We run robot cells that pick fresh and baked food between daily wash-downs, and hard grippers mark the goods and trap residue.
We need a soft pneumatic hygienic gripper, size 40, with two fingers, to fit the robots we have.

1. Volume: 3,000 a year.
2. Items: uneven, easily marked, 25 to 45 mm across the grip, dry or wet (friction down to 0.3).
3. Opening: about 40 mm between the fingers at mid-length with the air off.
4. Payload: 0.5 kg in gentle moves (up to 2 m/s²). As a separate limit, items of up to 30 g at 15 g. The gripper must survive 15 g with 0.5 kg aboard, even if the item slips.
5. Robot flange: ISO 9409-1-50-4-M6, with four M6 threads on a 50 mm circle, a 31.5 mm H7 centring recess, and a 6 mm H7 locating hole on the bolt circle, 45° from the threads. No air passes through the wrist.
6. Air: one hose with a G1/4 fitting, arriving from the side on which the locating hole lies, square to the closing direction. The cell can set any pressure from 60 kPa below atmosphere to 20 kPa above it.
7. Size: at most 135 mm from the robot's face to the fingertips, and inside a 100 mm circle with the fingers at their widest.
8. Mass: at most 250 g.
9. Hygiene: IP69 once mounted, food-contact materials, and no pockets outside that hold water or food. Soft pieces must be easy to see if they tear off into food.
10. Service: two shifts a day. When the gripping end wears out, it must be changed at the robot in five minutes with one spanner, leaving the mount and hose in place.

The designer's answer:

**What the grip has to deliver**

1. Load cases. A 0.5 kg item lifted at 2 m/s² needs 0.5 × (9.8 + 2) = 5.9 N. With two faces at friction 0.3, each finger must press with 5.9 / (2 × 0.3) = 9.8 N. A 30 g item at 15 g upward needs 0.03 × (147 + 9.8) = 4.7 N, so the heavy item governs the grip. For the structure, 15 g on 0.5 kg and a gripper of about 185 g gives 0.685 × 147 = 101 N sideways.

**Moving two fingers with one air line**

2. The actuator is a membrane above the fingers.
   - Fingers inflated from inside lose. A 15 × 15 mm channel at the 20 kPa available gives 4.5 N on a lever of about 10 mm, or 0.045 N m. The grip needs 9.8 N × 35 mm = 0.34 N m.
   - A piston with pinned rigid fingers has the force, but its pins and sliding seal are gaps that food and water reach.
   - A membrane 62 mm across gives π × 31² × 0.06 = 181 N at full vacuum. It lifts the inner edge of each finger's root while the cup's wall holds the outer edge. Vacuum closes the fingers, slight pressure spreads them, and the silicone is both hinge and return spring.

3. Torque. Each finger has half the membrane's force, 90 N. It needs an effective lever of 0.34 / 90 = 3.8 mm, and the root is about 14 mm deep from gripping face to cup wall. After the silicone's own bending I estimate 0.38 N m, or 11 N at 35 mm below the hinge, still to be tested. There is no motor, reducer, bearing or brake.

**Fingers that wrap and rinse clean**

4. Cup and fingers are one piece of blue silicone, 75 Shore A, so there is no joint near the food. The membrane is 1.8 mm thick and the cup's wall 2 mm.

5. Each finger is 39 mm long. Its face leans 8°, which leaves 39.5 mm between the fingers at mid-length and 45 mm at the tips. A window 23 mm high runs from flank to flank. It leaves 2 mm behind the gripping face, so that wall yields round an item, and water runs through. A pocket in the root, open to the chamber, avoids a lump of silicone 8.5 mm thick.

**Closing the chamber without a hole in the silicone**

6. Screws through the silicone would each be a leak path, and an outside band would leave a crevice. Instead, a retaining ring inside the cup clamps a plain lip against the housing. Lip and bead are 5.5 mm high in a 4.6 mm gap. The ring's four posts land on the housing's deck, so a hard stop sets the 0.9 mm squeeze. The bead hooks behind the housing's wall, which keeps the lip from sliding outward off the ring's flange.

7. The ring's dome is the chamber's smooth roof, 21.8 mm above the resting membrane near the centre. It also stops the membrane when the fingers close on nothing.

**A mount that stays on the robot**

8. Stem and housing are separate. As one piece, every change of fingers would disturb the flange and hose. Four M6 screws on a 50 mm circle join them, reached through the 40.6 mm between the stem's two discs.

9. Stem, housing and ring are PA6-GF30 in food-contact grades. The stem weighs about 45 g in it. In stainless steel the same shape would be about 45 × 8.0 / 1.36 = 265 g, over the whole allowance.

10. The stem's column is 24 mm across with a bore of at most 19.3 mm above the O-ring. Ignoring its ribs, its section modulus is π(24⁴ − 19.3⁴) / (32 × 24) = 790 mm³. The 15 g case bends it with about 10 N m at the flange, or 13 MPa. The port's 18 mm boss replaces most of the wall that the thread removes.

11. At 5 N m each M6 screw pulls 5 / (0.2 × 0.006) = 4.2 kN. On plastic alone that is about 77 MPa under the head, and damp polyamide would creep. Steel sleeves carry it to steel inserts, at 4,170 / 28.7 = 145 MPa.

**Keeping wash water out**

12. A silicone rim seal lies at the robot's face and another, identical, at the housing. Each crown stands about 0.6 mm proud, and rigid faces set its squeeze. Sealing washers sit under the four screw heads. Cup and housing meet with square, flush edges, as rounded ones would leave a groove about 0.5 mm deep round their joint.

13. Air enters the G1/4 port, turns down the column and passes the ring's nipple and its 6 mm hole. A 19 × 2 O-ring on the nipple is squeezed radially by about 22%. There are no cables. A relief valve is to come in the box, for the cell's air supply away from the wash; it isn't in the model yet. It must open at 20 kPa, so that the membrane doesn't depend on the cell's pressure limit alone.

**Making 3,000 a year**

- Stem: injection moulded between two slides that part on the side ribs. This asks for 0.6° of draft on the discs, so flat seats are added for the washers. The centring ring is milled to 31.4 mm after conditioning in damp air, because polyamide swells. The pin's hole is milled in the same set-up.
- Housing and retaining ring: injection moulded, the housing round its four inserts. Each gate is drilled away with the central hole, and the flash on the housing's square lower edge is trimmed.
- Finger body: compression moulded silicone with side cores for the windows, then post-cured. The flash on the cup's square upper edge is trimmed. The lip stretches 7% to leave the core.
- Rim seals: compression moulded.
- Sleeves and locating pin: turned in 316 stainless steel.
- Bought: M6 × 12 hygienic screws, blue EPDM sealing washers, M6 × 8 inserts, 2.9 × 9.5 tapping screws, O-ring, relief valve for the supply.

**Assembly and change of fingers**

1. Push the retaining ring into the cup until the wetted lip snaps over its flange.
2. Lower the housing on. Two tabs on the cup enter its notches; a cup turned wrong holds it off.
3. Drive the four tapping screws to the stop at 0.8 N m.
4. Fit the housing's rim seal and the O-ring. This is the exchange cartridge.
5. Press the pin and sleeves into the stem.
6. Set the stem on the nipple and the ring's two pegs, which square the port to the fingers.
7. Tighten the M6 screws crosswise to 5 N m, then test for leaks at −60 and +20 kPa.
8. Fit the upper rim seal.

To change the fingers, undo the four M6 screws and swap the cartridge.

**Check against the brief**

The model that follows has none of the changes still asked for below, and all of them must be settled before release.

- Volume: met; every process suits 3,000 a year.
- Items of 25 to 45 mm: to be tested. I estimate 12° of spread at +20 kPa, with the tips about 63 mm apart. Whether 11 N a finger marks the softest items must be tried too.
- Opening with air off: met, 39.5 mm.
- 0.5 kg, wet: to be tested. The estimate is 2 × 0.3 × 11 = 6.6 N against 5.9 N, for items 25 to 30 mm wide. The force on wider ones, up to 45 mm, has still to be worked out.
- 30 g at 15 g: to be tested; 6.6 N against 4.7 N.
- Surviving 15 g with 0.5 kg: to be tested. The column sees 13 MPa, where damp PA6-GF30 breaks at about 100 MPa, but its section through the port, with the thread's notch, is still to be calculated, and the clamped lip is unproven.
- Robot flange and air port: met. Four 6.6 mm holes lie on the 50 mm circle, with a 31.4 mm ring for the 31.5 mm recess and a 5.98 mm pin for the 6 mm hole, 45° from the screws. The G1/4 port is on the pin's side, square to the closing direction.
- Length: met within 135 mm, 119 mm at rest and about 120 mm with the fingers spread, as their inner tip edges swing through their lowest point.
- Circle: met, 75 mm at rest and about 87 mm of the 100 mm with the fingers forced out to 16°.
- Mass: 185 g estimated, to be weighed.
- IP69: missed. The upper seal is 66 mm across, so a standard 63 mm robot flange leaves its rim uncovered, with the crown only about 0.2 mm inside the flange's edge. The stem's flange and this seal must be redrawn for 63 mm, as a plain shrink would leave 0.7 mm of wall at the bolt holes and let the screws' washers overhang the rim. IP69 is then to be tested, with sealed robot screws and a sealed air fitting.
- Visibility: met, all soft pieces are blue.
- Food contact: the plastic is a food-contact grade; silicone and EPDM are to be tested for it.
- Outside pockets: missed in small places. The washers' seats leave ledges up to 0.15 mm high on the drafted discs. The seats must slope out into the discs, but a washer ends only about 0.3 mm from the disc's rim, so seats and rims have to be redrawn together.
- Change in five minutes: one 10 mm spanner and four screws; time to be tested.

Weak spots that remain:

- The two payload limits don't combine. At 15 g a flat dry item (friction 0.6) may weigh about 13 / 157 = 0.08 kg.
- The grip is lost if the vacuum fails. This stays open: the buyer must be asked for a vacuum switch that stops the robot, and a reserve tank behind a non-return valve.
- If the relief valve is left out of the supply, only the cell's pressure limit protects the membrane from over-opening. The instructions must make the valve a condition of use.
- The robot's own screws bear on plastic without sleeves and need a lower torque. It has to be worked out for the creep of damp polyamide and the joint tested at 15 g, or the gripper could work loose and be thrown.
- The silicone's fatigue life at two shifts a day is to be tested.

design.py (build123d, millimetres) builds the pieces and their assembly, and ends with product, the parts list, where each made piece names the folder of its shop programs. Its other words: bodies: what moves as one, the first standing still; joins: how the copies of a body hold; flexible: thin and springy; order: each copy with the way it comes from, and how far; show: about six seconds of the product at work; stands: false if it is held, hung or bolted down; mounted: what a wall, door or bench holds; part_of: the larger machine; limbs: a latch, tab or flap that bends as part of its piece; carries: the load of its use; yearly: how many are made in a year; spec: the ratings, loads, sizes and flows of such a product; drives: what moves each axis; tools: tool points with their payload.

FILE: design.py
"""Hygienic soft gripper, size 40: two silicone fingers on a membrane, closed by vacuum."""
from functools import cache
from math import cos, hypot, radians, sin, sqrt, tan

from build123d import *


# ---- The stack, from the fingertips up
RIM_R = 33
FINGER_L = 39
CUP_H = 13
HOUSING_H = 17
STEM_H = 50
CUP_TOP = FINGER_L + CUP_H
FOOT_Z = CUP_TOP + HOUSING_H
FLANGE_Z = FOOT_Z + STEM_H
BOLT_R = 25  # ISO 9409-1-50-4-M6; the gripper's own screws lie on the same circle
BOLT_ANGLES = (45, 135, 225, 315)
DRAFT = 0.6  # of moulded walls, the housing's outside and the inner faces of foot and flange among them
SQUEEZE = 0.2  # of the lip and the washers when the rigid faces meet
FIT = 0.15  # play a side between moulded pieces
LEAD_IN = 0.4

# ---- Rim seals of silicone, 50 Shore A: one on top of the stem, one on top of the housing
SEAL_R = 30.5  # the raised face that the seal is stretched round
SEAL_SEAT = 1  # from that face down to the land under the seal
GROOVE_DEPTH, GROOVE_W, GROOVE_LEAN = 2.5, 1.4, 8  # takes the seal's leg, so that its crown has a tall section to give in
SEAL_CROWN, SEAL_EDGE, SEAL_RIM_R = 0.65, 0.15, 32.7  # free: proud of the face over the leg and at the rim, and the rim's radius before it is stretched
SEAL_STRETCH, SEAL_LEG_W = 0.35, 1.1
NIB_COUNT, NIB_D, NIB_TIP_D, NIB_L = 24, 1.6, 0.9, 1.1  # wedge the leg in its groove, whatever the scatter of its diameter

# ---- Stem: foot and flange have the same outline, measured from the foot's face and from the land under the flange's seal
SPOOL_H = STEM_H - SEAL_SEAT
DISC_T = 4.2  # at the washers' seats
RIM_LEAN, RIM_LAND = 20, 0.5
COLUMN_R = 12
RIB_T = 3  # at the bolt circle; the ribs taper outward by the draft
RIB_R = 16
RIB_BLEND = 2.5
FOOT_BLEND = 2
FLANGE_BLEND = 1  # smaller under the flange, where the gussets would make a lump
GUSSET_H = 5.8  # at the rim
GUSSET_SLOPE = 15
GUSSET_KNEE = 3
EDGE_R = 0.5
PAD_D, PAD_Y = 13, 10.5  # flat seats for the sealing washers, which run out into the drafted discs at that y
POCKET_R, POCKET_DEPTH, POCKET_CORNER, POCKET_BLEND = 29, 2, 0.9, 0.7
SHOULDER_R = 17.5
BOLT_BOSS_D, BOLT_HOLE_D = 10.6, 6.6
WEB_T = 1.6
SPIGOT_D, SPIGOT_BORE, SPIGOT_H = 31.5, 27.5, 3  # centring ring of ISO 9409-1-50-4-M6
SPIGOT_FLOOR, SPIGOT_ROOT, SPIGOT_LEAD = 0.3, 0.2, 1.3
SPIGOT_PLAY, PIN_PLAY = 0.1, 0.02  # off their diameters, for the robot's H7 bores and the polyamide's swell
PIN_D, PIN_L, PIN_DEPTH, PIN_BOSS_D = 6, 10, 4, 9.4  # locating pin of ISO 9409-1-50-4-M6
PIN_LEAD, PIN_LEAD_ANGLE = 1.2, 15
PIN_HOLE_D, PIN_KNURL_L = 5.93, 3.4  # press fit on the pin's knurled foot
PORT_BOSS_D, PORT_FACE, PORT_Z = 18, 18, SPOOL_H / 2
PORT_D, PORT_PITCH, PORT_CORE_D, PORT_DEPTH = 13.157, 1.337, 11.8, 14  # G1/4, ISO 228
PORT_MOUTH_D, PORT_BLEND = 13.6, 1.6
AIR_ROOF = 2.9  # over the bore of the column
FOOT_HUB_R, FOOT_BOSS_D, FOOT_POCKET_DEPTH = 14, 13, 1.5
ORING_BORE, ORING_CORD, GLAND_D, GLAND_H = 19, 2, 22.1, 2.7  # the O-ring is squeezed radially, round the retaining ring's nipple
SLEEVE_D, SLEEVE_BORE, SLEEVE_CHAMFER = 9, 6.4, 0.1
SLEEVE_HOLE_D = SLEEVE_D - 0.05  # press fit on its knurl
SLEEVE_L = DISC_T - 0.05  # the head clamps the foot before it lands on the sleeve
SEAT_Z = FOOT_Z + DISC_T

# ---- Finger body, in silicone of 75 Shore A
CUP_EDGE_R = 4.4
CUP_WALL, MEMBRANE_T = 2, 1.8
CHAMBER_R = RIM_R - CUP_WALL
ROOT_CORE_R, ROOT_CORE_WALL = 26, 2.5  # the pocket that cores out each finger's root
LIP_R, LIP_T = 29, 3  # a plain round lip, which stretches 7% to leave its core and 6% to pass the retaining ring
BEAD_W, BEAD_H, BEAD_SQUEEZE = 1.7, 2.5, 0.3  # stands on the lip and hooks behind the housing's wall
TAB_W, TAB_H, TAB_LEAN = 13, 4, 10  # two tabs on the bead clock the fingers; turned wrong, they hold the housing off by their height
TIP_X, FACE_LEAN = 22.5, 8  # gripping face
TIP_W, FLANK_SPLAY = 19, 28
CROWN_R, CROWN_Z, BACK_R = 36.4, 30.5, 64  # the back is an arc turned about the gripper's axis
SHOULDER_Z, SHOULDER_EDGE_R, SHOULDER_RISE = 45, 2, 4  # where the back steps in to the cup, at 45 degrees
FINGER_EDGE_R, TIP_EDGE_R, ROOT_BLEND = 0.8, 1.2, 2
WINDOW_Z, WINDOW_WALL = (9.3, 32.3), 2  # bottom and top; the wall behind the gripping face
WINDOW_BACK_R = (30.8, 32.7, 33)  # at the bottom, half way and the top
WINDOW_CORNERS = (2.8, 3, 5, 1.8)  # lower inner, lower outer, upper outer, upper inner
BACK_PAD_W, BACK_PAD_Z, BACK_PAD_H, BACK_PAD_BLEND = 10.8, (8, 40.6), 0.9, 1.5

# ---- Retaining ring: its flange lies under the lip, and its dome is the roof of the air chamber. Heights are from the flange's face
RING_TOP = CUP_TOP - LIP_T * (1 - SQUEEZE)
RING_R, FLANGE_EDGE_R = CHAMBER_R - 0.2, 0.3
SKIRT_R, SKIRT_LEAN = LIP_R - FIT, 0.05
NOSE_H, NOSE_LAND, NOSE_LEAD, NOSE_R = 2.7, 0.7, 35, 1.1  # the cone that spreads the lip as the ring is pushed in
DOME_H, DOME_R, DOME_T = 13, 27.1, 2  # the dome clears the membrane while an item is gripped, and is its stop when the fingers close on nothing
DOME_CROWN_R, DOME_KNUCKLE_R, DOME_LEAN = 42, 8, 0.3
NIPPLE_D, NIPPLE_L, NIPPLE_LEAD = ORING_BORE, 6, 1.2  # centres housing and stem; its length is what stands in the stem
AIR_HOLE_D, AIR_HOLE_SINK = 6, 0.8
KEY_D, KEY_L, KEY_R, KEY_BOSS_D = 4, 2.5, 16.5, 7.6  # two pegs pass through the housing into the stem, and set the port square to the fingers
POST_D, POST_HOLE_D, POST_HOLE_DEPTH = 6.4, 2.4, 8.3
POST_ANGLES = (0, 90, 180, 270)

# ---- Housing
DECK_T = 3
DECK_Z = HOUSING_H - DECK_T
HOUSING_CORNER, HOUSING_BLEND = 1, 0.8
BORE_R, LEDGE_R, LEDGE_Z = LIP_R + BEAD_W + FIT, SKIRT_R + FIT, BEAD_H - BEAD_SQUEEZE
NIPPLE_HOLE_D = NIPPLE_D + 0.4
INSERT_D, INSERT_L, INSERT_BOSS_D = 9, 8, 13
INSERT_WAIST_D, INSERT_WAIST_L = 7.8, 2
TAPPING_D, TAPPING_L, TAPPING_HEAD_D, TAPPING_HEAD_H = 2.9, 9.5, 5.5, 2.4  # they draw the retaining ring's posts hard against the deck, at 0.8 N m
TAPPING_HOLE_D, TAPPING_SEAT_D, TAPPING_SEAT_DEPTH = 3.3, 6.2, 1.2

# ---- Hygienic screws M6, with their sealing washers: tightened to 5 N m, through the sleeves onto the inserts
SCREW_D, SCREW_PITCH, SCREW_L, SCREW_AF = 6, 1, 12, 10
HEAD_D, HEAD_WAIST_D, HEAD_TOP_D, HEAD_H = 12, 11.1, 9.7, 7
HEAD_DOME, FLAT_END = 0.35, 3.7
WASHER_D, WASHER_H = 12.8, 1
COLLAR_D = 10.5  # bears on the sleeve and on the stem round it

# ---- Finger flexures: each turns about the cup's wall
PIVOT_X, PIVOT_Z = CHAMBER_R, FINGER_L + 5
CLOSE_ANGLE, SPREAD_ANGLE, OPEN_ANGLE = 33, 12, 16  # the tips meet at -20 kPa, stand 63 mm apart at +20 kPa, and give to 70 mm on a wide item

BOLTS, POSTS = ([(BOLT_R * cos(radians(a)), BOLT_R * sin(radians(a))) for a in angles] for angles in (BOLT_ANGLES, POST_ANGLES))
KEYS = [(0, -KEY_R), (0, KEY_R)]
PORT_PLANE = Plane((0, -PORT_FACE, PORT_Z), x_dir=(1, 0, 0), z_dir=(0, -1, 0))
BASE = (Align.CENTER, Align.CENTER, Align.MIN)
HANG = (Align.CENTER, Align.CENTER, Align.MAX)


def slope(degrees):
    return tan(radians(degrees))


def radius_of(point):
    return hypot(point.X, point.Y)


def at_height(edges, z):
    """The edges that lie level at height z."""
    return ShapeList(e for e in edges if all(abs((e @ t).Z - z) < 1e-4 for t in (0, 0.3, 0.7, 1)))


def corners_at(sketch, *points):
    """The sketch's corner nearest to each point."""
    return [sketch.vertices().sort_by_distance((*p, 0))[0] for p in points]


def led_hole(d, depth, lead, taper=0):
    """A hole that hangs from z = 0, with a lead-in chamfer at its mouth."""
    with BuildPart() as hole:
        with BuildSketch(Plane.XZ):
            Polygon((0, 0), (0, -depth), (d / 2 - (depth - lead) * slope(taper), -depth), (d / 2, -lead), (d / 2 + lead, 0), align=None)
        revolve(axis=Axis.Z)
    return hole.part


def from_below(points, z):
    """Places for holes that go up from height z."""
    return [Location((x, y, z), (180, 0, 0)) for x, y in points]


def seal_room():
    """Section of the land and groove for a rim seal, round a raised face at z = 0."""
    mouth = SEAL_R + GROOVE_W
    floor = [(SEAL_R, -GROOVE_DEPTH), (mouth - (GROOVE_DEPTH - SEAL_SEAT) * slope(GROOVE_LEAN), -GROOVE_DEPTH)]
    with BuildSketch() as section:
        Polygon(*floor, (mouth, -SEAL_SEAT), (RIM_R + 1, -SEAL_SEAT), (RIM_R + 1, 0), (SEAL_R, 0), align=None)
        fillet(corners_at(section, *floor), EDGE_R / 2)
    return Plane.XZ * section.sketch


def rim_radius(z):
    """The stem's conical rim, z above the foot's face."""
    return RIM_R - (z - RIM_LAND) * slope(RIM_LEAN)


def disc_height(y):
    """The inner face of foot and flange, which falls toward front and back."""
    return DISC_T + (PAD_Y - abs(y)) * slope(DRAFT)


def sharp_edges(part):
    """The edges at which two faces meet at an angle."""
    sides = {}
    for face in part.faces():
        for edge in face.edges():
            sides.setdefault(edge, []).append(face)
    return [e for e, f in sides.items() if len(f) == 2 and f[0].normal_at(e @ 0.5).get_angle(f[1].normal_at(e @ 0.5)) > 5]


def stem_spool():
    """Column, four ribs and their gussets between two discs, with every corner blended."""
    over = RIM_R + 9
    knee = GUSSET_H + (rim_radius(GUSSET_H) - RIB_R) * slope(GUSSET_SLOPE)
    half = [(RIM_R, 0), (RIM_R, RIM_LAND), (rim_radius(GUSSET_H), GUSSET_H), (RIB_R, knee)]
    outline = half + [(r, SPOOL_H - z) for r, z in reversed(half)]
    root_t, end_t = (RIB_T / 2 + (BOLT_R - r) * slope(DRAFT) for r in (0, over))
    rib = [(0, -root_t), (over, -end_t), (over, end_t), (0, root_t), (-over, end_t), (-over, -end_t)]
    with BuildPart() as spool:
        with BuildSketch() as column:
            Circle(COLUMN_R)
            for angle in (0, 90):
                Polygon(*rib, rotation=angle, align=None)
            fillet([v for v in column.vertices() if radius_of(v) < RIB_R], RIB_BLEND)
        extrude(amount=SPOOL_H)
        with BuildSketch(Plane.YZ):
            Polygon((-over, 0), (over, 0), *[(y, disc_height(y)) for y in (over, 0, -over)], align=None)
            mirror(about=Plane.XZ.offset(-SPOOL_H / 2))
        extrude(amount=over, both=True)
        for z, blend in ((DISC_T, FOOT_BLEND), (SPOOL_H - DISC_T, FLANGE_BLEND)):
            fillet([e for e in sharp_edges(spool.part) if abs((e @ 0.5).Z - z) < 1 and radius_of(e @ 0.5) < over - 1], blend)
        with BuildSketch(Plane.XZ) as turned:
            Polygon((0, 0), *outline, (0, SPOOL_H), align=None)
            fillet(corners_at(turned, outline[3], outline[4]), GUSSET_KNEE)
            fillet(corners_at(turned, outline[2], outline[5]), 3 * EDGE_R)
        revolve(axis=Axis.Z, mode=Mode.INTERSECT)
        fillet([e for e in sharp_edges(spool.part) if DISC_T / 2 < (e @ 0.5).Z < SPOOL_H - DISC_T / 2], EDGE_R)
    return spool.part


def stem_pockets(depth, inner_r, boss_d, pins, pin_boss_d):
    """The shallow pockets of flange or foot, between the bolts' bosses, their webs and the bosses of the pins; their rounded floors lie at z = 0."""
    with BuildPart() as pockets:
        with BuildSketch() as plan:
            Circle(POCKET_R)
            Circle(inner_r, mode=Mode.SUBTRACT)
            with Locations(*BOLTS):
                Circle(boss_d / 2, mode=Mode.SUBTRACT)
            for angle in BOLT_ANGLES[:2]:
                Rectangle(2 * RIM_R, WEB_T, rotation=angle, mode=Mode.SUBTRACT)
            with Locations(*pins):
                Circle(pin_boss_d / 2, mode=Mode.SUBTRACT)
            turns = [a @ 1 for face in plan.faces() for edges in [face.outer_wire().order_edges()] for a, b in zip(edges, edges[1:] + edges[:1]) if (a % 1).get_angle(b % 0) > 5]
            fillet([plan.vertices().sort_by_distance(p)[0] for p in turns], POCKET_CORNER)
        extrude(amount=depth, dir=(0, 0, 1))
        fillet(at_height(pockets.edges(), 0), POCKET_BLEND)
    return pockets.part


@cache
def stem_moulding(spigot_stock):
    """The stem without its port, its air bore and the pin's hole, and with stock on its centring ring."""
    with BuildPart() as stem:
        add(stem_spool())
        # boss of the air port
        with Locations(PORT_PLANE):
            Cone(PORT_BOSS_D / 2 + PORT_FACE * slope(DRAFT), PORT_BOSS_D / 2, PORT_FACE, align=HANG)
        fillet([e for e in sharp_edges(stem.part) if abs((e @ 0.5).Z - PORT_Z) < PORT_BOSS_D and (e @ 0.5).Y > 1 - PORT_FACE], PORT_BLEND)
        fillet(stem.faces().filter_by(Plane.XZ).sort_by(Axis.Y)[0].edges(), EDGE_R / 2)
        # flat seats for the washers
        with BuildSketch(Plane.XY.offset(DISC_T - 1), Plane.XY.offset(SPOOL_H - DISC_T)):
            for x, y in BOLTS:
                with Locations((x, y)):
                    Circle(PAD_D / 2)
                with Locations((x, y / 2)):
                    Rectangle(PAD_D, abs(y))
        extrude(amount=1)
        # flange: raised face, the seal's groove, pockets, centring ring and bolt holes
        with Locations((0, 0, SPOOL_H)):
            Cylinder(RIM_R, SEAL_SEAT, align=BASE)
        revolve(Pos(0, 0, STEM_H) * seal_room(), axis=Axis.Z, mode=Mode.SUBTRACT)
        with Locations((0, 0, STEM_H - POCKET_DEPTH)):
            add(stem_pockets(POCKET_DEPTH, SHOULDER_R, BOLT_BOSS_D, [(0, -BOLT_R)], PIN_BOSS_D), mode=Mode.SUBTRACT)
        fillet([e for e in at_height(stem.edges(), STEM_H) if radius_of(e @ 0.5) < SEAL_R - 0.5], EDGE_R)
        with BuildSketch(Plane.XZ) as ring:
            inner, outer, top = SPIGOT_BORE / 2, (SPIGOT_D - SPIGOT_PLAY) / 2 + spigot_stock, STEM_H + SPIGOT_H
            lead = SPIGOT_LEAD + spigot_stock / slope(30)
            Polygon((inner, STEM_H), (outer, STEM_H), (outer, top - lead), (outer - lead * slope(30), top), (inner, top), align=None)
            fillet(corners_at(ring, (inner, top)), EDGE_R / 2)
        revolve(axis=Axis.Z)
        with Locations((0, 0, STEM_H)):
            Hole(inner, SPIGOT_FLOOR)
        fillet(at_height(stem.edges(), STEM_H - SPIGOT_FLOOR).filter_by(lambda e: radius_of(e @ 0.5) < outer), EDGE_R)
        fillet(at_height(stem.edges(), STEM_H).filter_by(lambda e: radius_of(e @ 0.5) < outer + 0.1), SPIGOT_ROOT)
        with Locations(*[(x, y, STEM_H) for x, y in BOLTS]):
            add(led_hole(BOLT_HOLE_D, SEAL_SEAT + DISC_T, 0.15), mode=Mode.SUBTRACT)
        # underside of the foot: pockets, and the holes for pegs and sleeves
        with Locations(Location((0, 0, FOOT_POCKET_DEPTH), (0, 180, 0))):
            add(stem_pockets(FOOT_POCKET_DEPTH, FOOT_HUB_R, FOOT_BOSS_D, KEYS, KEY_BOSS_D), mode=Mode.SUBTRACT)
        with Locations(*from_below(KEYS, 0)):
            add(led_hole(KEY_D + 2 * FIT, KEY_L + 2 * FIT, LEAD_IN), mode=Mode.SUBTRACT)
        with Locations(*from_below(BOLTS, 0)):
            add(led_hole(SLEEVE_HOLE_D, DISC_T, LEAD_IN), mode=Mode.SUBTRACT)
    return stem.part


def air_bore():
    # The hollow of the column, open at the foot, where it takes the nipple and its O-ring
    gland, mouth, roof = GLAND_D / 2, NIPPLE_D / 2 + FIT, STEM_H - AIR_ROOF
    end = (mouth - (roof - GLAND_H) * slope(DRAFT), roof)
    with BuildPart() as bore:
        with BuildSketch(Plane.XZ) as section:
            Polygon((0, 0), (gland + LEAD_IN, 0), (gland, LEAD_IN / slope(30)), (gland, GLAND_H), (mouth, GLAND_H), end, (0, roof), align=None)
            fillet(corners_at(section, end), 1)
            fillet(corners_at(section, (gland, GLAND_H), (mouth, GLAND_H)), EDGE_R / 2)
        revolve(axis=Axis.Z)
    return bore.part


def make_stem():
    with BuildPart() as stem:
        add(stem_moulding(0))
        add(air_bore(), mode=Mode.SUBTRACT)
        with Locations((0, -BOLT_R, STEM_H)):
            add(led_hole(PIN_HOLE_D, PIN_DEPTH, LEAD_IN), mode=Mode.SUBTRACT)
        with Locations(PORT_PLANE):
            add(led_hole(PORT_D, PORT_DEPTH, (PORT_MOUTH_D - PORT_D) / 2), mode=Mode.SUBTRACT)
    return stem.part


def make_rim_seal():
    """Drawn free, with the raised face at z = 0: its bore is tight on that face's side, which pushes the nibs into the groove's wall, and its crown stands proud by its squeeze."""
    bore = SEAL_R - SEAL_STRETCH
    leg = bore + SEAL_LEG_W
    foot, crown = [(bore, -GROOVE_DEPTH), (leg, -GROOVE_DEPTH)], [(SEAL_RIM_R, SEAL_EDGE), (leg - EDGE_R, SEAL_CROWN), (bore, -SEAL_EDGE)]
    with BuildPart() as seal:
        with BuildSketch(Plane.XZ) as section:
            Polygon(*foot, (leg, -SEAL_SEAT), (SEAL_RIM_R, -SEAL_SEAT), *crown, align=None)
            fillet(corners_at(section, *crown), EDGE_R)
            fillet(corners_at(section, *foot), LEAD_IN)
        revolve(axis=Axis.Z)
        with Locations((0, 0, -SEAL_SEAT)):
            with PolarLocations(SEAL_R + GROOVE_W - NIB_D / 2, NIB_COUNT):
                Cone(NIB_TIP_D / 2, NIB_D / 2, NIB_L, align=HANG)
    return seal.part


def tab_outline(play):
    """A tab as seen along x, standing on the lip at z = 0; with play, its notch in the housing."""
    half, top = TAB_W / 2 + play, BEAD_H + TAB_H + play
    with BuildSketch(Plane.YZ) as outline:
        Trapezoid(2 * half, top, 90 - TAB_LEAN, align=(Align.CENTER, Align.MIN))
    return outline.sketch


@cache
def housing_hollow():
    """The housing's inside, open below: a bore and ledge for the bead, notches for its tabs, and room for the dome under four bosses."""
    with BuildPart() as wall:
        with BuildSketch(Plane.XZ):
            Polygon((LEDGE_R, LEDGE_Z), (RIM_R, LEDGE_Z), (RIM_R, HOUSING_H), (0, HOUSING_H), (0, DECK_Z), (LEDGE_R - (DECK_Z - LEDGE_Z) * slope(DRAFT), DECK_Z), align=None)
        revolve(axis=Axis.Z)
        with BuildSketch(Plane.XY.offset(HOUSING_H - INSERT_L)):
            with Locations(*BOLTS):
                Circle(INSERT_BOSS_D / 2)
        extrude(amount=INSERT_L, taper=-DRAFT)
        fillet([e for e in sharp_edges(wall.part) if HOUSING_H - INSERT_L + 1 < (e @ 0.5).Z < DECK_Z - 1], HOUSING_CORNER)
        fillet(at_height(wall.edges(), DECK_Z), HOUSING_BLEND)
        extrude(tab_outline(FIT), amount=RIM_R + 1, both=True, mode=Mode.SUBTRACT)
    with BuildPart() as hollow:
        with BuildSketch(Plane.XZ):
            top = DECK_Z + DECK_T / 2
            Polygon((0, 0), (BORE_R + LEAD_IN, 0), (BORE_R, LEAD_IN), (BORE_R - top * slope(DRAFT), top), (0, top), align=None)
        revolve(axis=Axis.Z)
        add(wall.part, mode=Mode.SUBTRACT)
    return hollow.part


@cache
def housing_solid():
    """Before it is hollowed: the top has the seal's groove, and the holes for the tapping screws."""
    with BuildPart() as housing:
        with BuildSketch():
            Circle(RIM_R)
        extrude(amount=HOUSING_H, taper=DRAFT)  # the lower edge stays square, flush with the cup's
        revolve(Pos(0, 0, HOUSING_H) * seal_room(), axis=Axis.Z, mode=Mode.SUBTRACT)
        with Locations(*[(x, y, HOUSING_H) for x, y in POSTS]):
            CounterBoreHole(TAPPING_HOLE_D / 2, TAPPING_SEAT_D / 2, TAPPING_SEAT_DEPTH, DECK_T)
    return housing.part


def peg_holes():
    """Through the housing's deck, led in from below."""
    with BuildPart() as holes:
        with Locations(*from_below(KEYS, DECK_Z)):
            add(led_hole(KEY_D + 2 * FIT, DECK_T, LEAD_IN))
    return holes.part


def insert_blank():
    # Hangs from z = 0. Its two collars are knurled; the teeth are not drawn
    collar = (INSERT_L - INSERT_WAIST_L) / 2
    with BuildPart() as insert:
        Cylinder(INSERT_WAIST_D / 2, INSERT_L, align=HANG)
        with Locations((0, 0, 0), (0, 0, collar - INSERT_L)):
            Cylinder(INSERT_D / 2, collar, align=HANG)
    return insert.part


def make_insert():
    # Moulded into the housing, flush with its top
    with BuildPart() as insert:
        add(insert_blank())
        Hole(SCREW_D / 2)
    return insert.part


def make_housing():
    with BuildPart() as housing:
        add(housing_solid())
        add([housing_hollow(), peg_holes()], mode=Mode.SUBTRACT)
        with Locations(*[(x, y, HOUSING_H) for x, y in BOLTS]):
            add(insert_blank(), mode=Mode.SUBTRACT)
        with Locations(*from_below([(0, 0)], DECK_Z)):
            add(led_hole(NIPPLE_HOLE_D, DECK_T, LEAD_IN), mode=Mode.SUBTRACT)
    return housing.part


def crown_point(r, rise):
    """On the underside of the dome, or on a face that runs parallel to it, rise further up."""
    return r, DOME_H - DOME_CROWN_R + sqrt((DOME_CROWN_R + rise) ** 2 - r ** 2)


def dome_room():
    """Under the dome, with the air hole's sink: crown, knuckle and rounded mouth run into each other without an edge."""
    sink, knuckle, mouth = crown_point(AIR_HOLE_D / 2 + AIR_HOLE_SINK, 0), crown_point(DOME_R - DOME_LEAN, 0), (DOME_R, -NOSE_H)
    top = sink[1] + AIR_HOLE_SINK
    with BuildPart() as room:
        with BuildSketch(Plane.XZ) as section:
            with BuildLine():
                RadiusArc(sink, knuckle, DOME_CROWN_R)
                Polyline(knuckle, mouth, (RING_R, -NOSE_H), (RING_R, -NOSE_H - 1), (0, -NOSE_H - 1), (0, top), (AIR_HOLE_D / 2, top), sink)
            make_face()
            fillet(corners_at(section, knuckle), DOME_KNUCKLE_R)
            fillet(corners_at(section, mouth, sink), NOSE_R)
        revolve(axis=Axis.Z)
    return room.part


@cache
def ring_solid():
    """The retaining ring before its dome is hollowed; its clamping face is z = 0."""
    foot = FOOT_Z - RING_TOP
    deck, top, floor = foot - DECK_T, foot + NIPPLE_L, DOME_H + DOME_T
    shoulder = crown_point(SKIRT_R - SKIRT_LEAN, DOME_T)
    flange = [(RING_R, -NOSE_LAND), (RING_R, 0), (SKIRT_R, 0)]
    nose = (RING_R - (NOSE_H - NOSE_LAND) * slope(NOSE_LEAD), -NOSE_H)
    with BuildPart() as ring:
        with BuildSketch(Plane.XZ) as section:
            with BuildLine():
                TangentArc((0, floor), shoulder, tangent=(1, 0))
                Polyline((0, floor), (0, -NOSE_H), nose, *flange, shoulder)
            make_face()
            fillet(corners_at(section, nose, shoulder), NOSE_R)
            fillet(corners_at(section, *flange), FLANGE_EDGE_R)
        revolve(axis=Axis.Z)
        # nipple, pegs and posts, each with its size where it leaves the housing or meets its deck
        for places, d, size_at, end in (([(0, 0)], NIPPLE_D, foot, top), (KEYS, KEY_D, deck, foot + KEY_L), (POSTS, POST_D, deck, deck)):
            with Locations(*places):
                Cone(d / 2 + size_at * slope(DRAFT), d / 2 + (size_at - end) * slope(DRAFT), end, align=BASE)
        fillet([e for e in sharp_edges(ring.part) if 0 < (e @ 0.5).Z < floor and radius_of(e @ 0.5) < KEY_R + KEY_D], HOUSING_BLEND)
        chamfer(at_height(ring.edges(), foot + KEY_L), LEAD_IN)
        chamfer(at_height(ring.edges(), top), NIPPLE_LEAD * slope(30), NIPPLE_LEAD, reference=ring.faces().sort_by(Axis.Z)[-1])
        with Locations((0, 0, top)):
            add(led_hole(NIPPLE_D - 2 * DOME_T, top - floor, LEAD_IN / 2, DRAFT), mode=Mode.SUBTRACT)
        with Locations(*[(x, y, deck) for x, y in POSTS]):
            add(led_hole(POST_HOLE_D, POST_HOLE_DEPTH, LEAD_IN), mode=Mode.SUBTRACT)
    return ring.part


def make_retaining_ring():
    # The posts' holes are blind, so no air reaches a screw
    with BuildPart() as ring:
        add(ring_solid())
        add(dome_room(), mode=Mode.SUBTRACT)
        Hole(AIR_HOLE_D / 2)
    return ring.part


def back_radius(z, proud=0):
    return CROWN_R - BACK_R + sqrt((BACK_R + proud) ** 2 - (z - CROWN_Z) ** 2)


def face_x(z):
    return TIP_X - z * slope(FACE_LEAN)


def flank_y(x):
    return TIP_W / 2 + (x - TIP_X) * slope(FLANK_SPLAY)


def turned_back(proud):
    """The solid of revolution that the backs of the fingers lie on."""
    tip, shoulder = ((back_radius(z, proud), z) for z in (-proud, SHOULDER_Z + proud))
    root = shoulder[1] + SHOULDER_RISE
    with BuildPart() as back:
        with BuildSketch(Plane.XZ) as section:
            with BuildLine():
                ThreePointArc(tip, (CROWN_R + proud, CROWN_Z), shoulder)
                Polyline(shoulder, (shoulder[0] - SHOULDER_RISE, root), (0, root), (0, -proud), tip)
            make_face()
            fillet(corners_at(section, shoulder), SHOULDER_EDGE_R)
            fillet(corners_at(section, tip), TIP_EDGE_R)
        revolve(axis=Axis.Z)
    return back.part.rotate(Axis.Z, 90)


def window():
    """The opening from flank to flank: flat behind the gripping face, and curved like the back, so that both walls stay thin."""
    low, high = WINDOW_Z
    lower, upper = (WINDOW_BACK_R[0], low), (WINDOW_BACK_R[2], high)
    with BuildPart() as opening:
        with BuildSketch(Plane.XZ.rotated((0, 0, -90))) as section:
            with BuildLine():
                ThreePointArc(lower, (WINDOW_BACK_R[1], (low + high) / 2), upper)
                Polyline(upper, (0, high), (0, low), lower)
            make_face()
            fillet(corners_at(section, lower), WINDOW_CORNERS[1])
            fillet(corners_at(section, upper), WINDOW_CORNERS[2])
        revolve(axis=Axis.Z, revolution_arc=180)
        with BuildSketch(Plane.XZ) as side:
            inner = [(face_x(z) + WINDOW_WALL, z) for z in WINDOW_Z]
            Polygon(inner[0], (CROWN_R, low), (CROWN_R, high), inner[1], align=None)
            fillet(corners_at(side, inner[0]), WINDOW_CORNERS[0])
            fillet(corners_at(side, inner[1]), WINDOW_CORNERS[3])
        extrude(amount=flank_y(CROWN_R), both=True, mode=Mode.INTERSECT)
    return opening.part


def finger():
    """The finger on the +x side."""
    with BuildPart() as solid:
        add(turned_back(0))
        with BuildSketch():
            Polygon(*[(x, side * flank_y(x)) for x, side in ((RIM_R / 3, -1), (CROWN_R + 4, -1), (CROWN_R + 4, 1), (RIM_R / 3, 1))], align=None)
        extrude(amount=CUP_TOP, mode=Mode.INTERSECT)
        split(bisect_by=Plane((TIP_X, 0, 0), z_dir=(1, 0, slope(FACE_LEAN))))
        fillet(solid.faces().sort_by(Axis.Z)[0].edges().sort_by(Axis.X)[0], TIP_EDGE_R)
        fillet([e for e in sharp_edges(solid.part) if (e @ 0.5).Z < SHOULDER_Z + SHOULDER_RISE - 0.1], FINGER_EDGE_R)
        # raised pad on the back
        with BuildSketch(Plane.YZ.offset(WINDOW_BACK_R[0])):
            with Locations((0, sum(BACK_PAD_Z) / 2)):
                SlotOverall(BACK_PAD_Z[1] - BACK_PAD_Z[0], BACK_PAD_W, rotation=90)
        extrude(amount=10)
        fillet(solid.edges(Select.NEW), BACK_PAD_BLEND)
        add(turned_back(BACK_PAD_H), mode=Mode.INTERSECT)
        fillet([e for e in sharp_edges(solid.part) if (e @ 0.5).Z < SHOULDER_Z], FINGER_EDGE_R)
        add(window(), mode=Mode.SUBTRACT)
        fillet([e for e in sharp_edges(solid.part) if (e @ 0.5).Z < FINGER_L], EDGE_R)
    return solid.part


def chamber():
    # The hollow of the cup, with the lip's opening and a pocket in each finger's root
    floor, lip = FINGER_L + MEMBRANE_T, CUP_TOP - LIP_T
    with BuildPart() as room:
        with BuildSketch(Plane.XZ) as section:
            Polygon((0, floor), (CHAMBER_R, floor), (CHAMBER_R, lip), (LIP_R, lip), (LIP_R, CUP_TOP), (0, CUP_TOP), align=None)
            fillet(corners_at(section, (CHAMBER_R, floor)), CUP_EDGE_R - CUP_WALL)
            fillet(corners_at(section, (CHAMBER_R, lip), (LIP_R, lip)), EDGE_R)
        revolve(axis=Axis.Z)
        bottom = WINDOW_Z[1] + ROOT_CORE_WALL
        near, far = face_x(bottom) + ROOT_CORE_WALL, ROOT_CORE_R
        with BuildSketch(Plane.XY.offset(bottom)) as pockets:
            Polygon(*[(x, side * (flank_y(x) - ROOT_CORE_WALL)) for x, side in ((near, -1), (far, -1), (far, 1), (near, 1))], align=None)
            fillet(pockets.vertices(), 1.5)
            mirror(about=Plane.YZ)
        extrude(amount=floor - bottom, dir=(0, 0, 1))
        fillet(at_height(room.edges(), bottom), 1)
        fillet(at_height(sharp_edges(room.part), floor), EDGE_R)
    return room.part


def bead(height):
    """The round-topped ring on the lip's inner edge, standing on z = 0."""
    with BuildPart() as ring:
        with BuildSketch(Plane.XZ):
            with Locations((LIP_R + BEAD_W / 2, 0)):
                SlotOverall(2 * height, BEAD_W, rotation=90)
            split(bisect_by=Plane.ZX)
        revolve(axis=Axis.Z)
    return ring.part.rotate(Axis.Z, 90)


@cache
def finger_body_solid():
    """Cup and fingers before the chamber is taken out."""
    with BuildPart() as tabs:
        add(bead(BEAD_H + TAB_H))
        extrude(tab_outline(0), amount=RIM_R, both=True, mode=Mode.INTERSECT)
    with BuildPart() as body:
        with Locations((0, 0, FINGER_L)):
            Cylinder(RIM_R, CUP_H, rotation=(0, 0, 90), align=BASE)
        fillet(at_height(body.edges(), FINGER_L), CUP_EDGE_R)
        with PolarLocations(0, 2):
            add(finger())
        fillet([e for e in sharp_edges(body.part) if (e @ 0.5).Z < CUP_TOP - 1], ROOT_BLEND)  # the cup's upper edge stays square, flush with the housing's
        with Locations((0, 0, CUP_TOP)):
            add([bead(BEAD_H), tabs.part])
    return body.part


def make_finger_body():
    """Drawn as moulded: the lip reaches into the retaining ring, and the bead into the housing, by their squeeze."""
    with BuildPart() as body:
        add(finger_body_solid())
        add(chamber(), mode=Mode.SUBTRACT)
    return body.part


def make_sleeve():
    # Pressed into the stem's foot, it takes the screw's load from the head to the insert
    # Its outside is knurled; the teeth are not drawn
    with BuildPart() as sleeve:
        Cylinder(SLEEVE_D / 2, SLEEVE_L, align=BASE)
        chamfer(sleeve.edges().filter_by(GeomType.CIRCLE), SLEEVE_CHAMFER)
        Hole(SLEEVE_BORE / 2)
    return sleeve.part


def make_tapping_screw():
    # Pan head, to ISO 7049; z = 0 is its bearing face
    r, point = TAPPING_D / 2, 0.8 * TAPPING_D
    with BuildPart() as screw:
        with BuildSketch(Plane.XZ) as section:
            Polygon((0, -TAPPING_L), (0.3, -TAPPING_L), (r, point - TAPPING_L), (r, 0), (TAPPING_HEAD_D / 2, 0), (TAPPING_HEAD_D / 2, TAPPING_HEAD_H), (0, TAPPING_HEAD_H), align=None)
            fillet(corners_at(section, (TAPPING_HEAD_D / 2, TAPPING_HEAD_H)), 1.1)
        revolve(axis=Axis.Z)
        with BuildSketch(Plane.XY.offset(TAPPING_HEAD_H)):
            for angle in (0, 90):
                Rectangle(TAPPING_D, 0.6, rotation=angle)
        extrude(amount=-TAPPING_HEAD_H / 2, mode=Mode.SUBTRACT)
    return screw.part


def make_screw():
    """Domed cone with six flats that run out above the sealing washer; z = 0 is its bearing face."""
    waist, flat = HEAD_H - 0.8, SCREW_AF / 2
    with BuildPart() as screw:
        with BuildSketch(Plane.XZ):
            with BuildLine():
                Polyline((0, HEAD_H + HEAD_DOME), (0, -SCREW_L), (SCREW_D / 2 - 0.6, -SCREW_L), (SCREW_D / 2, 0.6 - SCREW_L), (SCREW_D / 2, 0), (COLLAR_D / 2, 0),
                         (COLLAR_D / 2, WASHER_H), (HEAD_D / 2, WASHER_H), (HEAD_WAIST_D / 2, waist), (HEAD_TOP_D / 2, HEAD_H))
                TangentArc((0, HEAD_H + HEAD_DOME), (HEAD_TOP_D / 2, HEAD_H), tangent=(1, 0))
            make_face()
        revolve(axis=Axis.Z)
        for angle in range(30, 360, 60):
            with BuildSketch(Plane.XZ.rotated((0, 0, angle))) as cutter:
                Polygon((flat, HEAD_H + 1), (flat, FLAT_END), (flat + 2, FLAT_END - 2 / slope(35)), (flat + 2, HEAD_H + 1), align=None)
                fillet(corners_at(cutter, (flat, FLAT_END)), 1.5)
            extrude(amount=flat, both=True, mode=Mode.SUBTRACT)
    return screw.part


def make_sealing_washer():
    """Drawn free: it reaches into the head by its squeeze."""
    free = WASHER_H / (1 - SQUEEZE)
    with BuildPart() as washer:
        with BuildSketch(Plane.XZ):
            Polygon((COLLAR_D / 2, 0), (WASHER_D / 2, 0), (WASHER_D / 2, 0.3), (HEAD_D / 2, WASHER_H), (HEAD_D / 2 - 0.3, free), (COLLAR_D / 2, free), align=None)
        revolve(axis=Axis.Z)
    return washer.part


def make_locating_pin():
    # Its foot is knurled, and the teeth bite into the stem; they are not drawn
    r = (PIN_D - PIN_PLAY) / 2
    end = r - PIN_LEAD * slope(PIN_LEAD_ANGLE)
    with BuildPart() as pin:
        with BuildSketch(Plane.XZ):
            Polygon((0, 0), (r - LEAD_IN, 0), (r, LEAD_IN), (r, PIN_L - PIN_LEAD), (end, PIN_L), (0, PIN_L), align=None)
        revolve(axis=Axis.Z)
    return pin.part


def make_o_ring():
    # Seals the air passage between the stem and the retaining ring's nipple
    with BuildPart() as ring:
        Torus((ORING_BORE + ORING_CORD) / 2, ORING_CORD / 2)
    return ring.part


if __name__ == "__main__":
    seal, sleeve, insert = make_rim_seal(), make_sleeve(), make_insert()
    screw, washer, tapping_screw = make_screw(), make_sealing_washer(), make_tapping_screw()
    assembly = Compound(children=[
        Location((0, 0, FOOT_Z)) * make_stem(),  # Stem-1
        Location((0, 0, CUP_TOP)) * make_housing(),  # Housing-1
        Location((0, 0, 0)) * make_finger_body(),  # Finger body-1
        Location((0, 0, RING_TOP)) * make_retaining_ring(),  # Retaining ring-1
        Location((0, 0, FOOT_Z)) * seal,  # Rim seal-1
        Location((0, 0, FLANGE_Z)) * seal,  # Rim seal-2
        Location((0, 0, FOOT_Z + ORING_CORD / 2)) * make_o_ring(),  # O-ring-1
        Location((0, -BOLT_R, FLANGE_Z - PIN_DEPTH)) * make_locating_pin(),  # Locating pin-1
        *[Location((x, y, FOOT_Z)) * insert for x, y in BOLTS],  # Threaded insert
        *[Location((x, y, FOOT_Z - TAPPING_SEAT_DEPTH)) * tapping_screw for x, y in POSTS],  # Tapping screw
        *[Location((x, y, FOOT_Z)) * sleeve for x, y in BOLTS],  # Sleeve
        *[Location((x, y, SEAT_Z)) * washer for x, y in BOLTS],  # Sealing washer
        *[Location((x, y, SEAT_Z), a + 45) * screw for (x, y), a in zip(BOLTS, BOLT_ANGLES)],  # Hygienic screw
    ])

WHITE, BLUE = "#e4e4e2 plastic", "#1f5a94 plastic"
PAYLOAD_KG = 0.5
PRESSURE_BAR = 0.2  # the rated limit
VACUUM_BAR = 0.6  # the working vacuum
COPIES = range(1, len(BOLTS) + 1)
FINGERS = {"Finger body-left": -1, "Finger body-right": 1}
PICK_CYCLE = ((-SPREAD_ANGLE, 1), (CLOSE_ANGLE, 1.5), (CLOSE_ANGLE, 1), (-SPREAD_ANGLE, 1.5), (0, 1))  # spread, grip, hold, release, vent

product = {
    "name": "Hygienic soft gripper, size 40, two fingers",
    "yearly": 3000,
    "part_of": "pick-and-place robot",
    "stands": False,
    "mounted": ["Stem-1"],
    "pieces": {
        "Stem": {"folder": "stem", "material": "PA6-GF30", "finish": WHITE},  # a food-contact grade, as are those of housing and ring
        "Housing": {"folder": "housing", "material": "PA6-GF30", "finish": WHITE},
        "Finger body": {"folder": "finger_body", "material": "silicone", "finish": BLUE, "flexible": True},  # it flexes: membrane, hinges and return spring in one
        "Retaining ring": {"folder": "retaining_ring", "material": "PA6-GF30", "finish": WHITE},
        "Rim seal": {"folder": "rim_seal", "material": "silicone", "finish": BLUE},
        "Sleeve": {"folder": "sleeve", "material": "stainless steel 316", "finish": "stainless steel"},
        "O-ring": {"bought": f"ORING {ORING_BORE}x{ORING_CORD}", "material": "silicone", "finish": BLUE},
        "Locating pin": {"folder": "locating_pin", "material": "stainless steel 316", "finish": "stainless steel"},
        "Threaded insert": {"bought": f"knurled mould-in insert M{SCREW_D}x{INSERT_L}, open, stainless 1.4404", "material": "stainless steel 316", "finish": "stainless steel", "grams": 2.2,
                            "threads": [{"male": False, "d": SCREW_D, "pitch": SCREW_PITCH, "from": [0, 0, 0], "to": [0, 0, -INSERT_L]}]},
        "Tapping screw": {"bought": f"TAPPING {TAPPING_D}x{TAPPING_L}", "material": "stainless steel 316", "finish": "stainless steel"},
        "Hygienic screw": {"bought": f"hygienic hexagon screw M{SCREW_D}x{SCREW_L} with locking patch, polished stainless 1.4404", "material": "stainless steel 316", "grams": 7.5,
                           "finish": "chrome",
                           "threads": [{"male": True, "d": SCREW_D, "pitch": SCREW_PITCH, "from": [0, 0, 0], "to": [0, 0, -SCREW_L]}]},
        "Sealing washer": {"bought": "sealing washer for hygienic screws M6, blue EPDM", "material": "rubber EPDM", "finish": BLUE, "grams": 0.05},
    },
    "bodies": {"gripper": ["Stem-1"]},
    "joins": [["Locating pin-1", "Stem-1", "press"],
              *[[f"Sleeve-{k}", "Stem-1", "press"] for k in COPIES],
              *[["Housing-1", f"Threaded insert-{k}", "overmould"] for k in COPIES],
              ["Rim seal-1", "Housing-1", "press"], ["Rim seal-2", "Stem-1", "press"]],  # stretched round the raised faces, and wedged in their grooves by the nibs
    "limbs": [{"name": name, "of": "Finger body-1", "box": [[min(side * 12, side * 40), -18, -1], [max(side * 12, side * 40), 18, FINGER_L - 0.1]],
               "at": [side * PIVOT_X, 0, PIVOT_Z], "axis": [0, side, 0], "range": [-OPEN_ANGLE, CLOSE_ANGLE]} for name, side in FINGERS.items()],
    # At the working vacuum each finger presses with 11 to 12 N on an item 25 to 30 mm wide, 35 mm below its pivot. The two hold 7 N of a flat
    # wet item (friction 0.3) and 13 N of a dry one (0.6); of a round one, which they curl under, 16 and 21 N. There is no cable, board or sensor.
    "drives": [{"joint": name, "by": ["Housing-1", name], "rated": 0.38, "peak": 0.38, "speed": 270} for name in FINGERS],
    "tools": [{"on": "Finger body-1", "at": [0, 0, 10], "payload_kg": PAYLOAD_KG}],
    "order": [
        {"put": ["Finger body-1"]},
        {"put": ["Retaining ring-1"], "from": [0, 0, 1], "travel": 20},  # held by its nipple and pushed 2 mm past its place, with 25 N: its cone spreads the wetted lip, which snaps in over the flange
        {"group": "housing", "steps": [  # in the mould
            {"put": [f"Threaded insert-{k}" for k in COPIES]},
            {"put": ["Housing-1"], "from": [0, 0, 1], "travel": HOUSING_H}]},
        {"put": ["@housing"], "from": [0, 0, 1], "travel": 26},
        {"put": [f"Tapping screw-{k}" for k in COPIES], "from": [0, 0, 1], "travel": TAPPING_L + 3},
        {"put": ["Rim seal-1"], "from": [0, 0, 1], "travel": 12},
        {"put": ["O-ring-1"], "from": [0, 0, 1], "travel": 10},  # all of this is the cartridge that the user changes
        {"group": "stem", "steps": [
            {"put": ["Stem-1"]},
            {"put": ["Locating pin-1"], "from": [0, 0, 1], "travel": 12},
            {"put": [f"Sleeve-{k}" for k in COPIES], "from": [0, 0, -1], "travel": 8}]},
        {"put": ["@stem"], "from": [0, 0, 1], "travel": 20},
        *[step for k, (x, y) in zip(COPIES, BOLTS) for step in (
            {"group": f"screw {k}", "steps": [{"put": [f"Hygienic screw-{k}"]}, {"put": [f"Sealing washer-{k}"], "from": [0, 0, -1], "travel": SCREW_L + 3}]},
            {"put": [f"@screw {k}"], "path": [[0, 0, SCREW_L + 2], [x, y, 0]]})],
        {"put": ["Rim seal-2"], "from": [0, 0, 1], "travel": 12}],
    "show": [{"move": dict.fromkeys(FINGERS, angle), "seconds": seconds} for angle, seconds in PICK_CYCLE],
    "carries": [{"on": ["Finger body-1"], "newtons": round(9.81 * PAYLOAD_KG, 1)}],
    "spec": {
        "grams": 185,
        "size": [None, 2 * RIM_R, FLANGE_Z + PIN_L - PIN_DEPTH],
        "ip": 69,  # the aim, on the robot's flange, with four sealed screws and a sealed air fitting
        "mates": [["Stem-1", "G1/4"], ["Stem-1", f"PCD {2 * BOLT_R}"]],
        "loads": [{"in": "Retaining ring-1", "bar": VACUUM_BAR},
                  {"on": "Housing-1", "newtons": 100, "way": [1, 0, 0]}],
        "flows": [{"of": "air", "bar": PRESSURE_BAR, "in": [0, 1 - PORT_FACE, FOOT_Z + PORT_Z], "out": [0, 0, FINGER_L + MEMBRANE_T + 2], "bore": AIR_HOLE_D - 1}]},
}
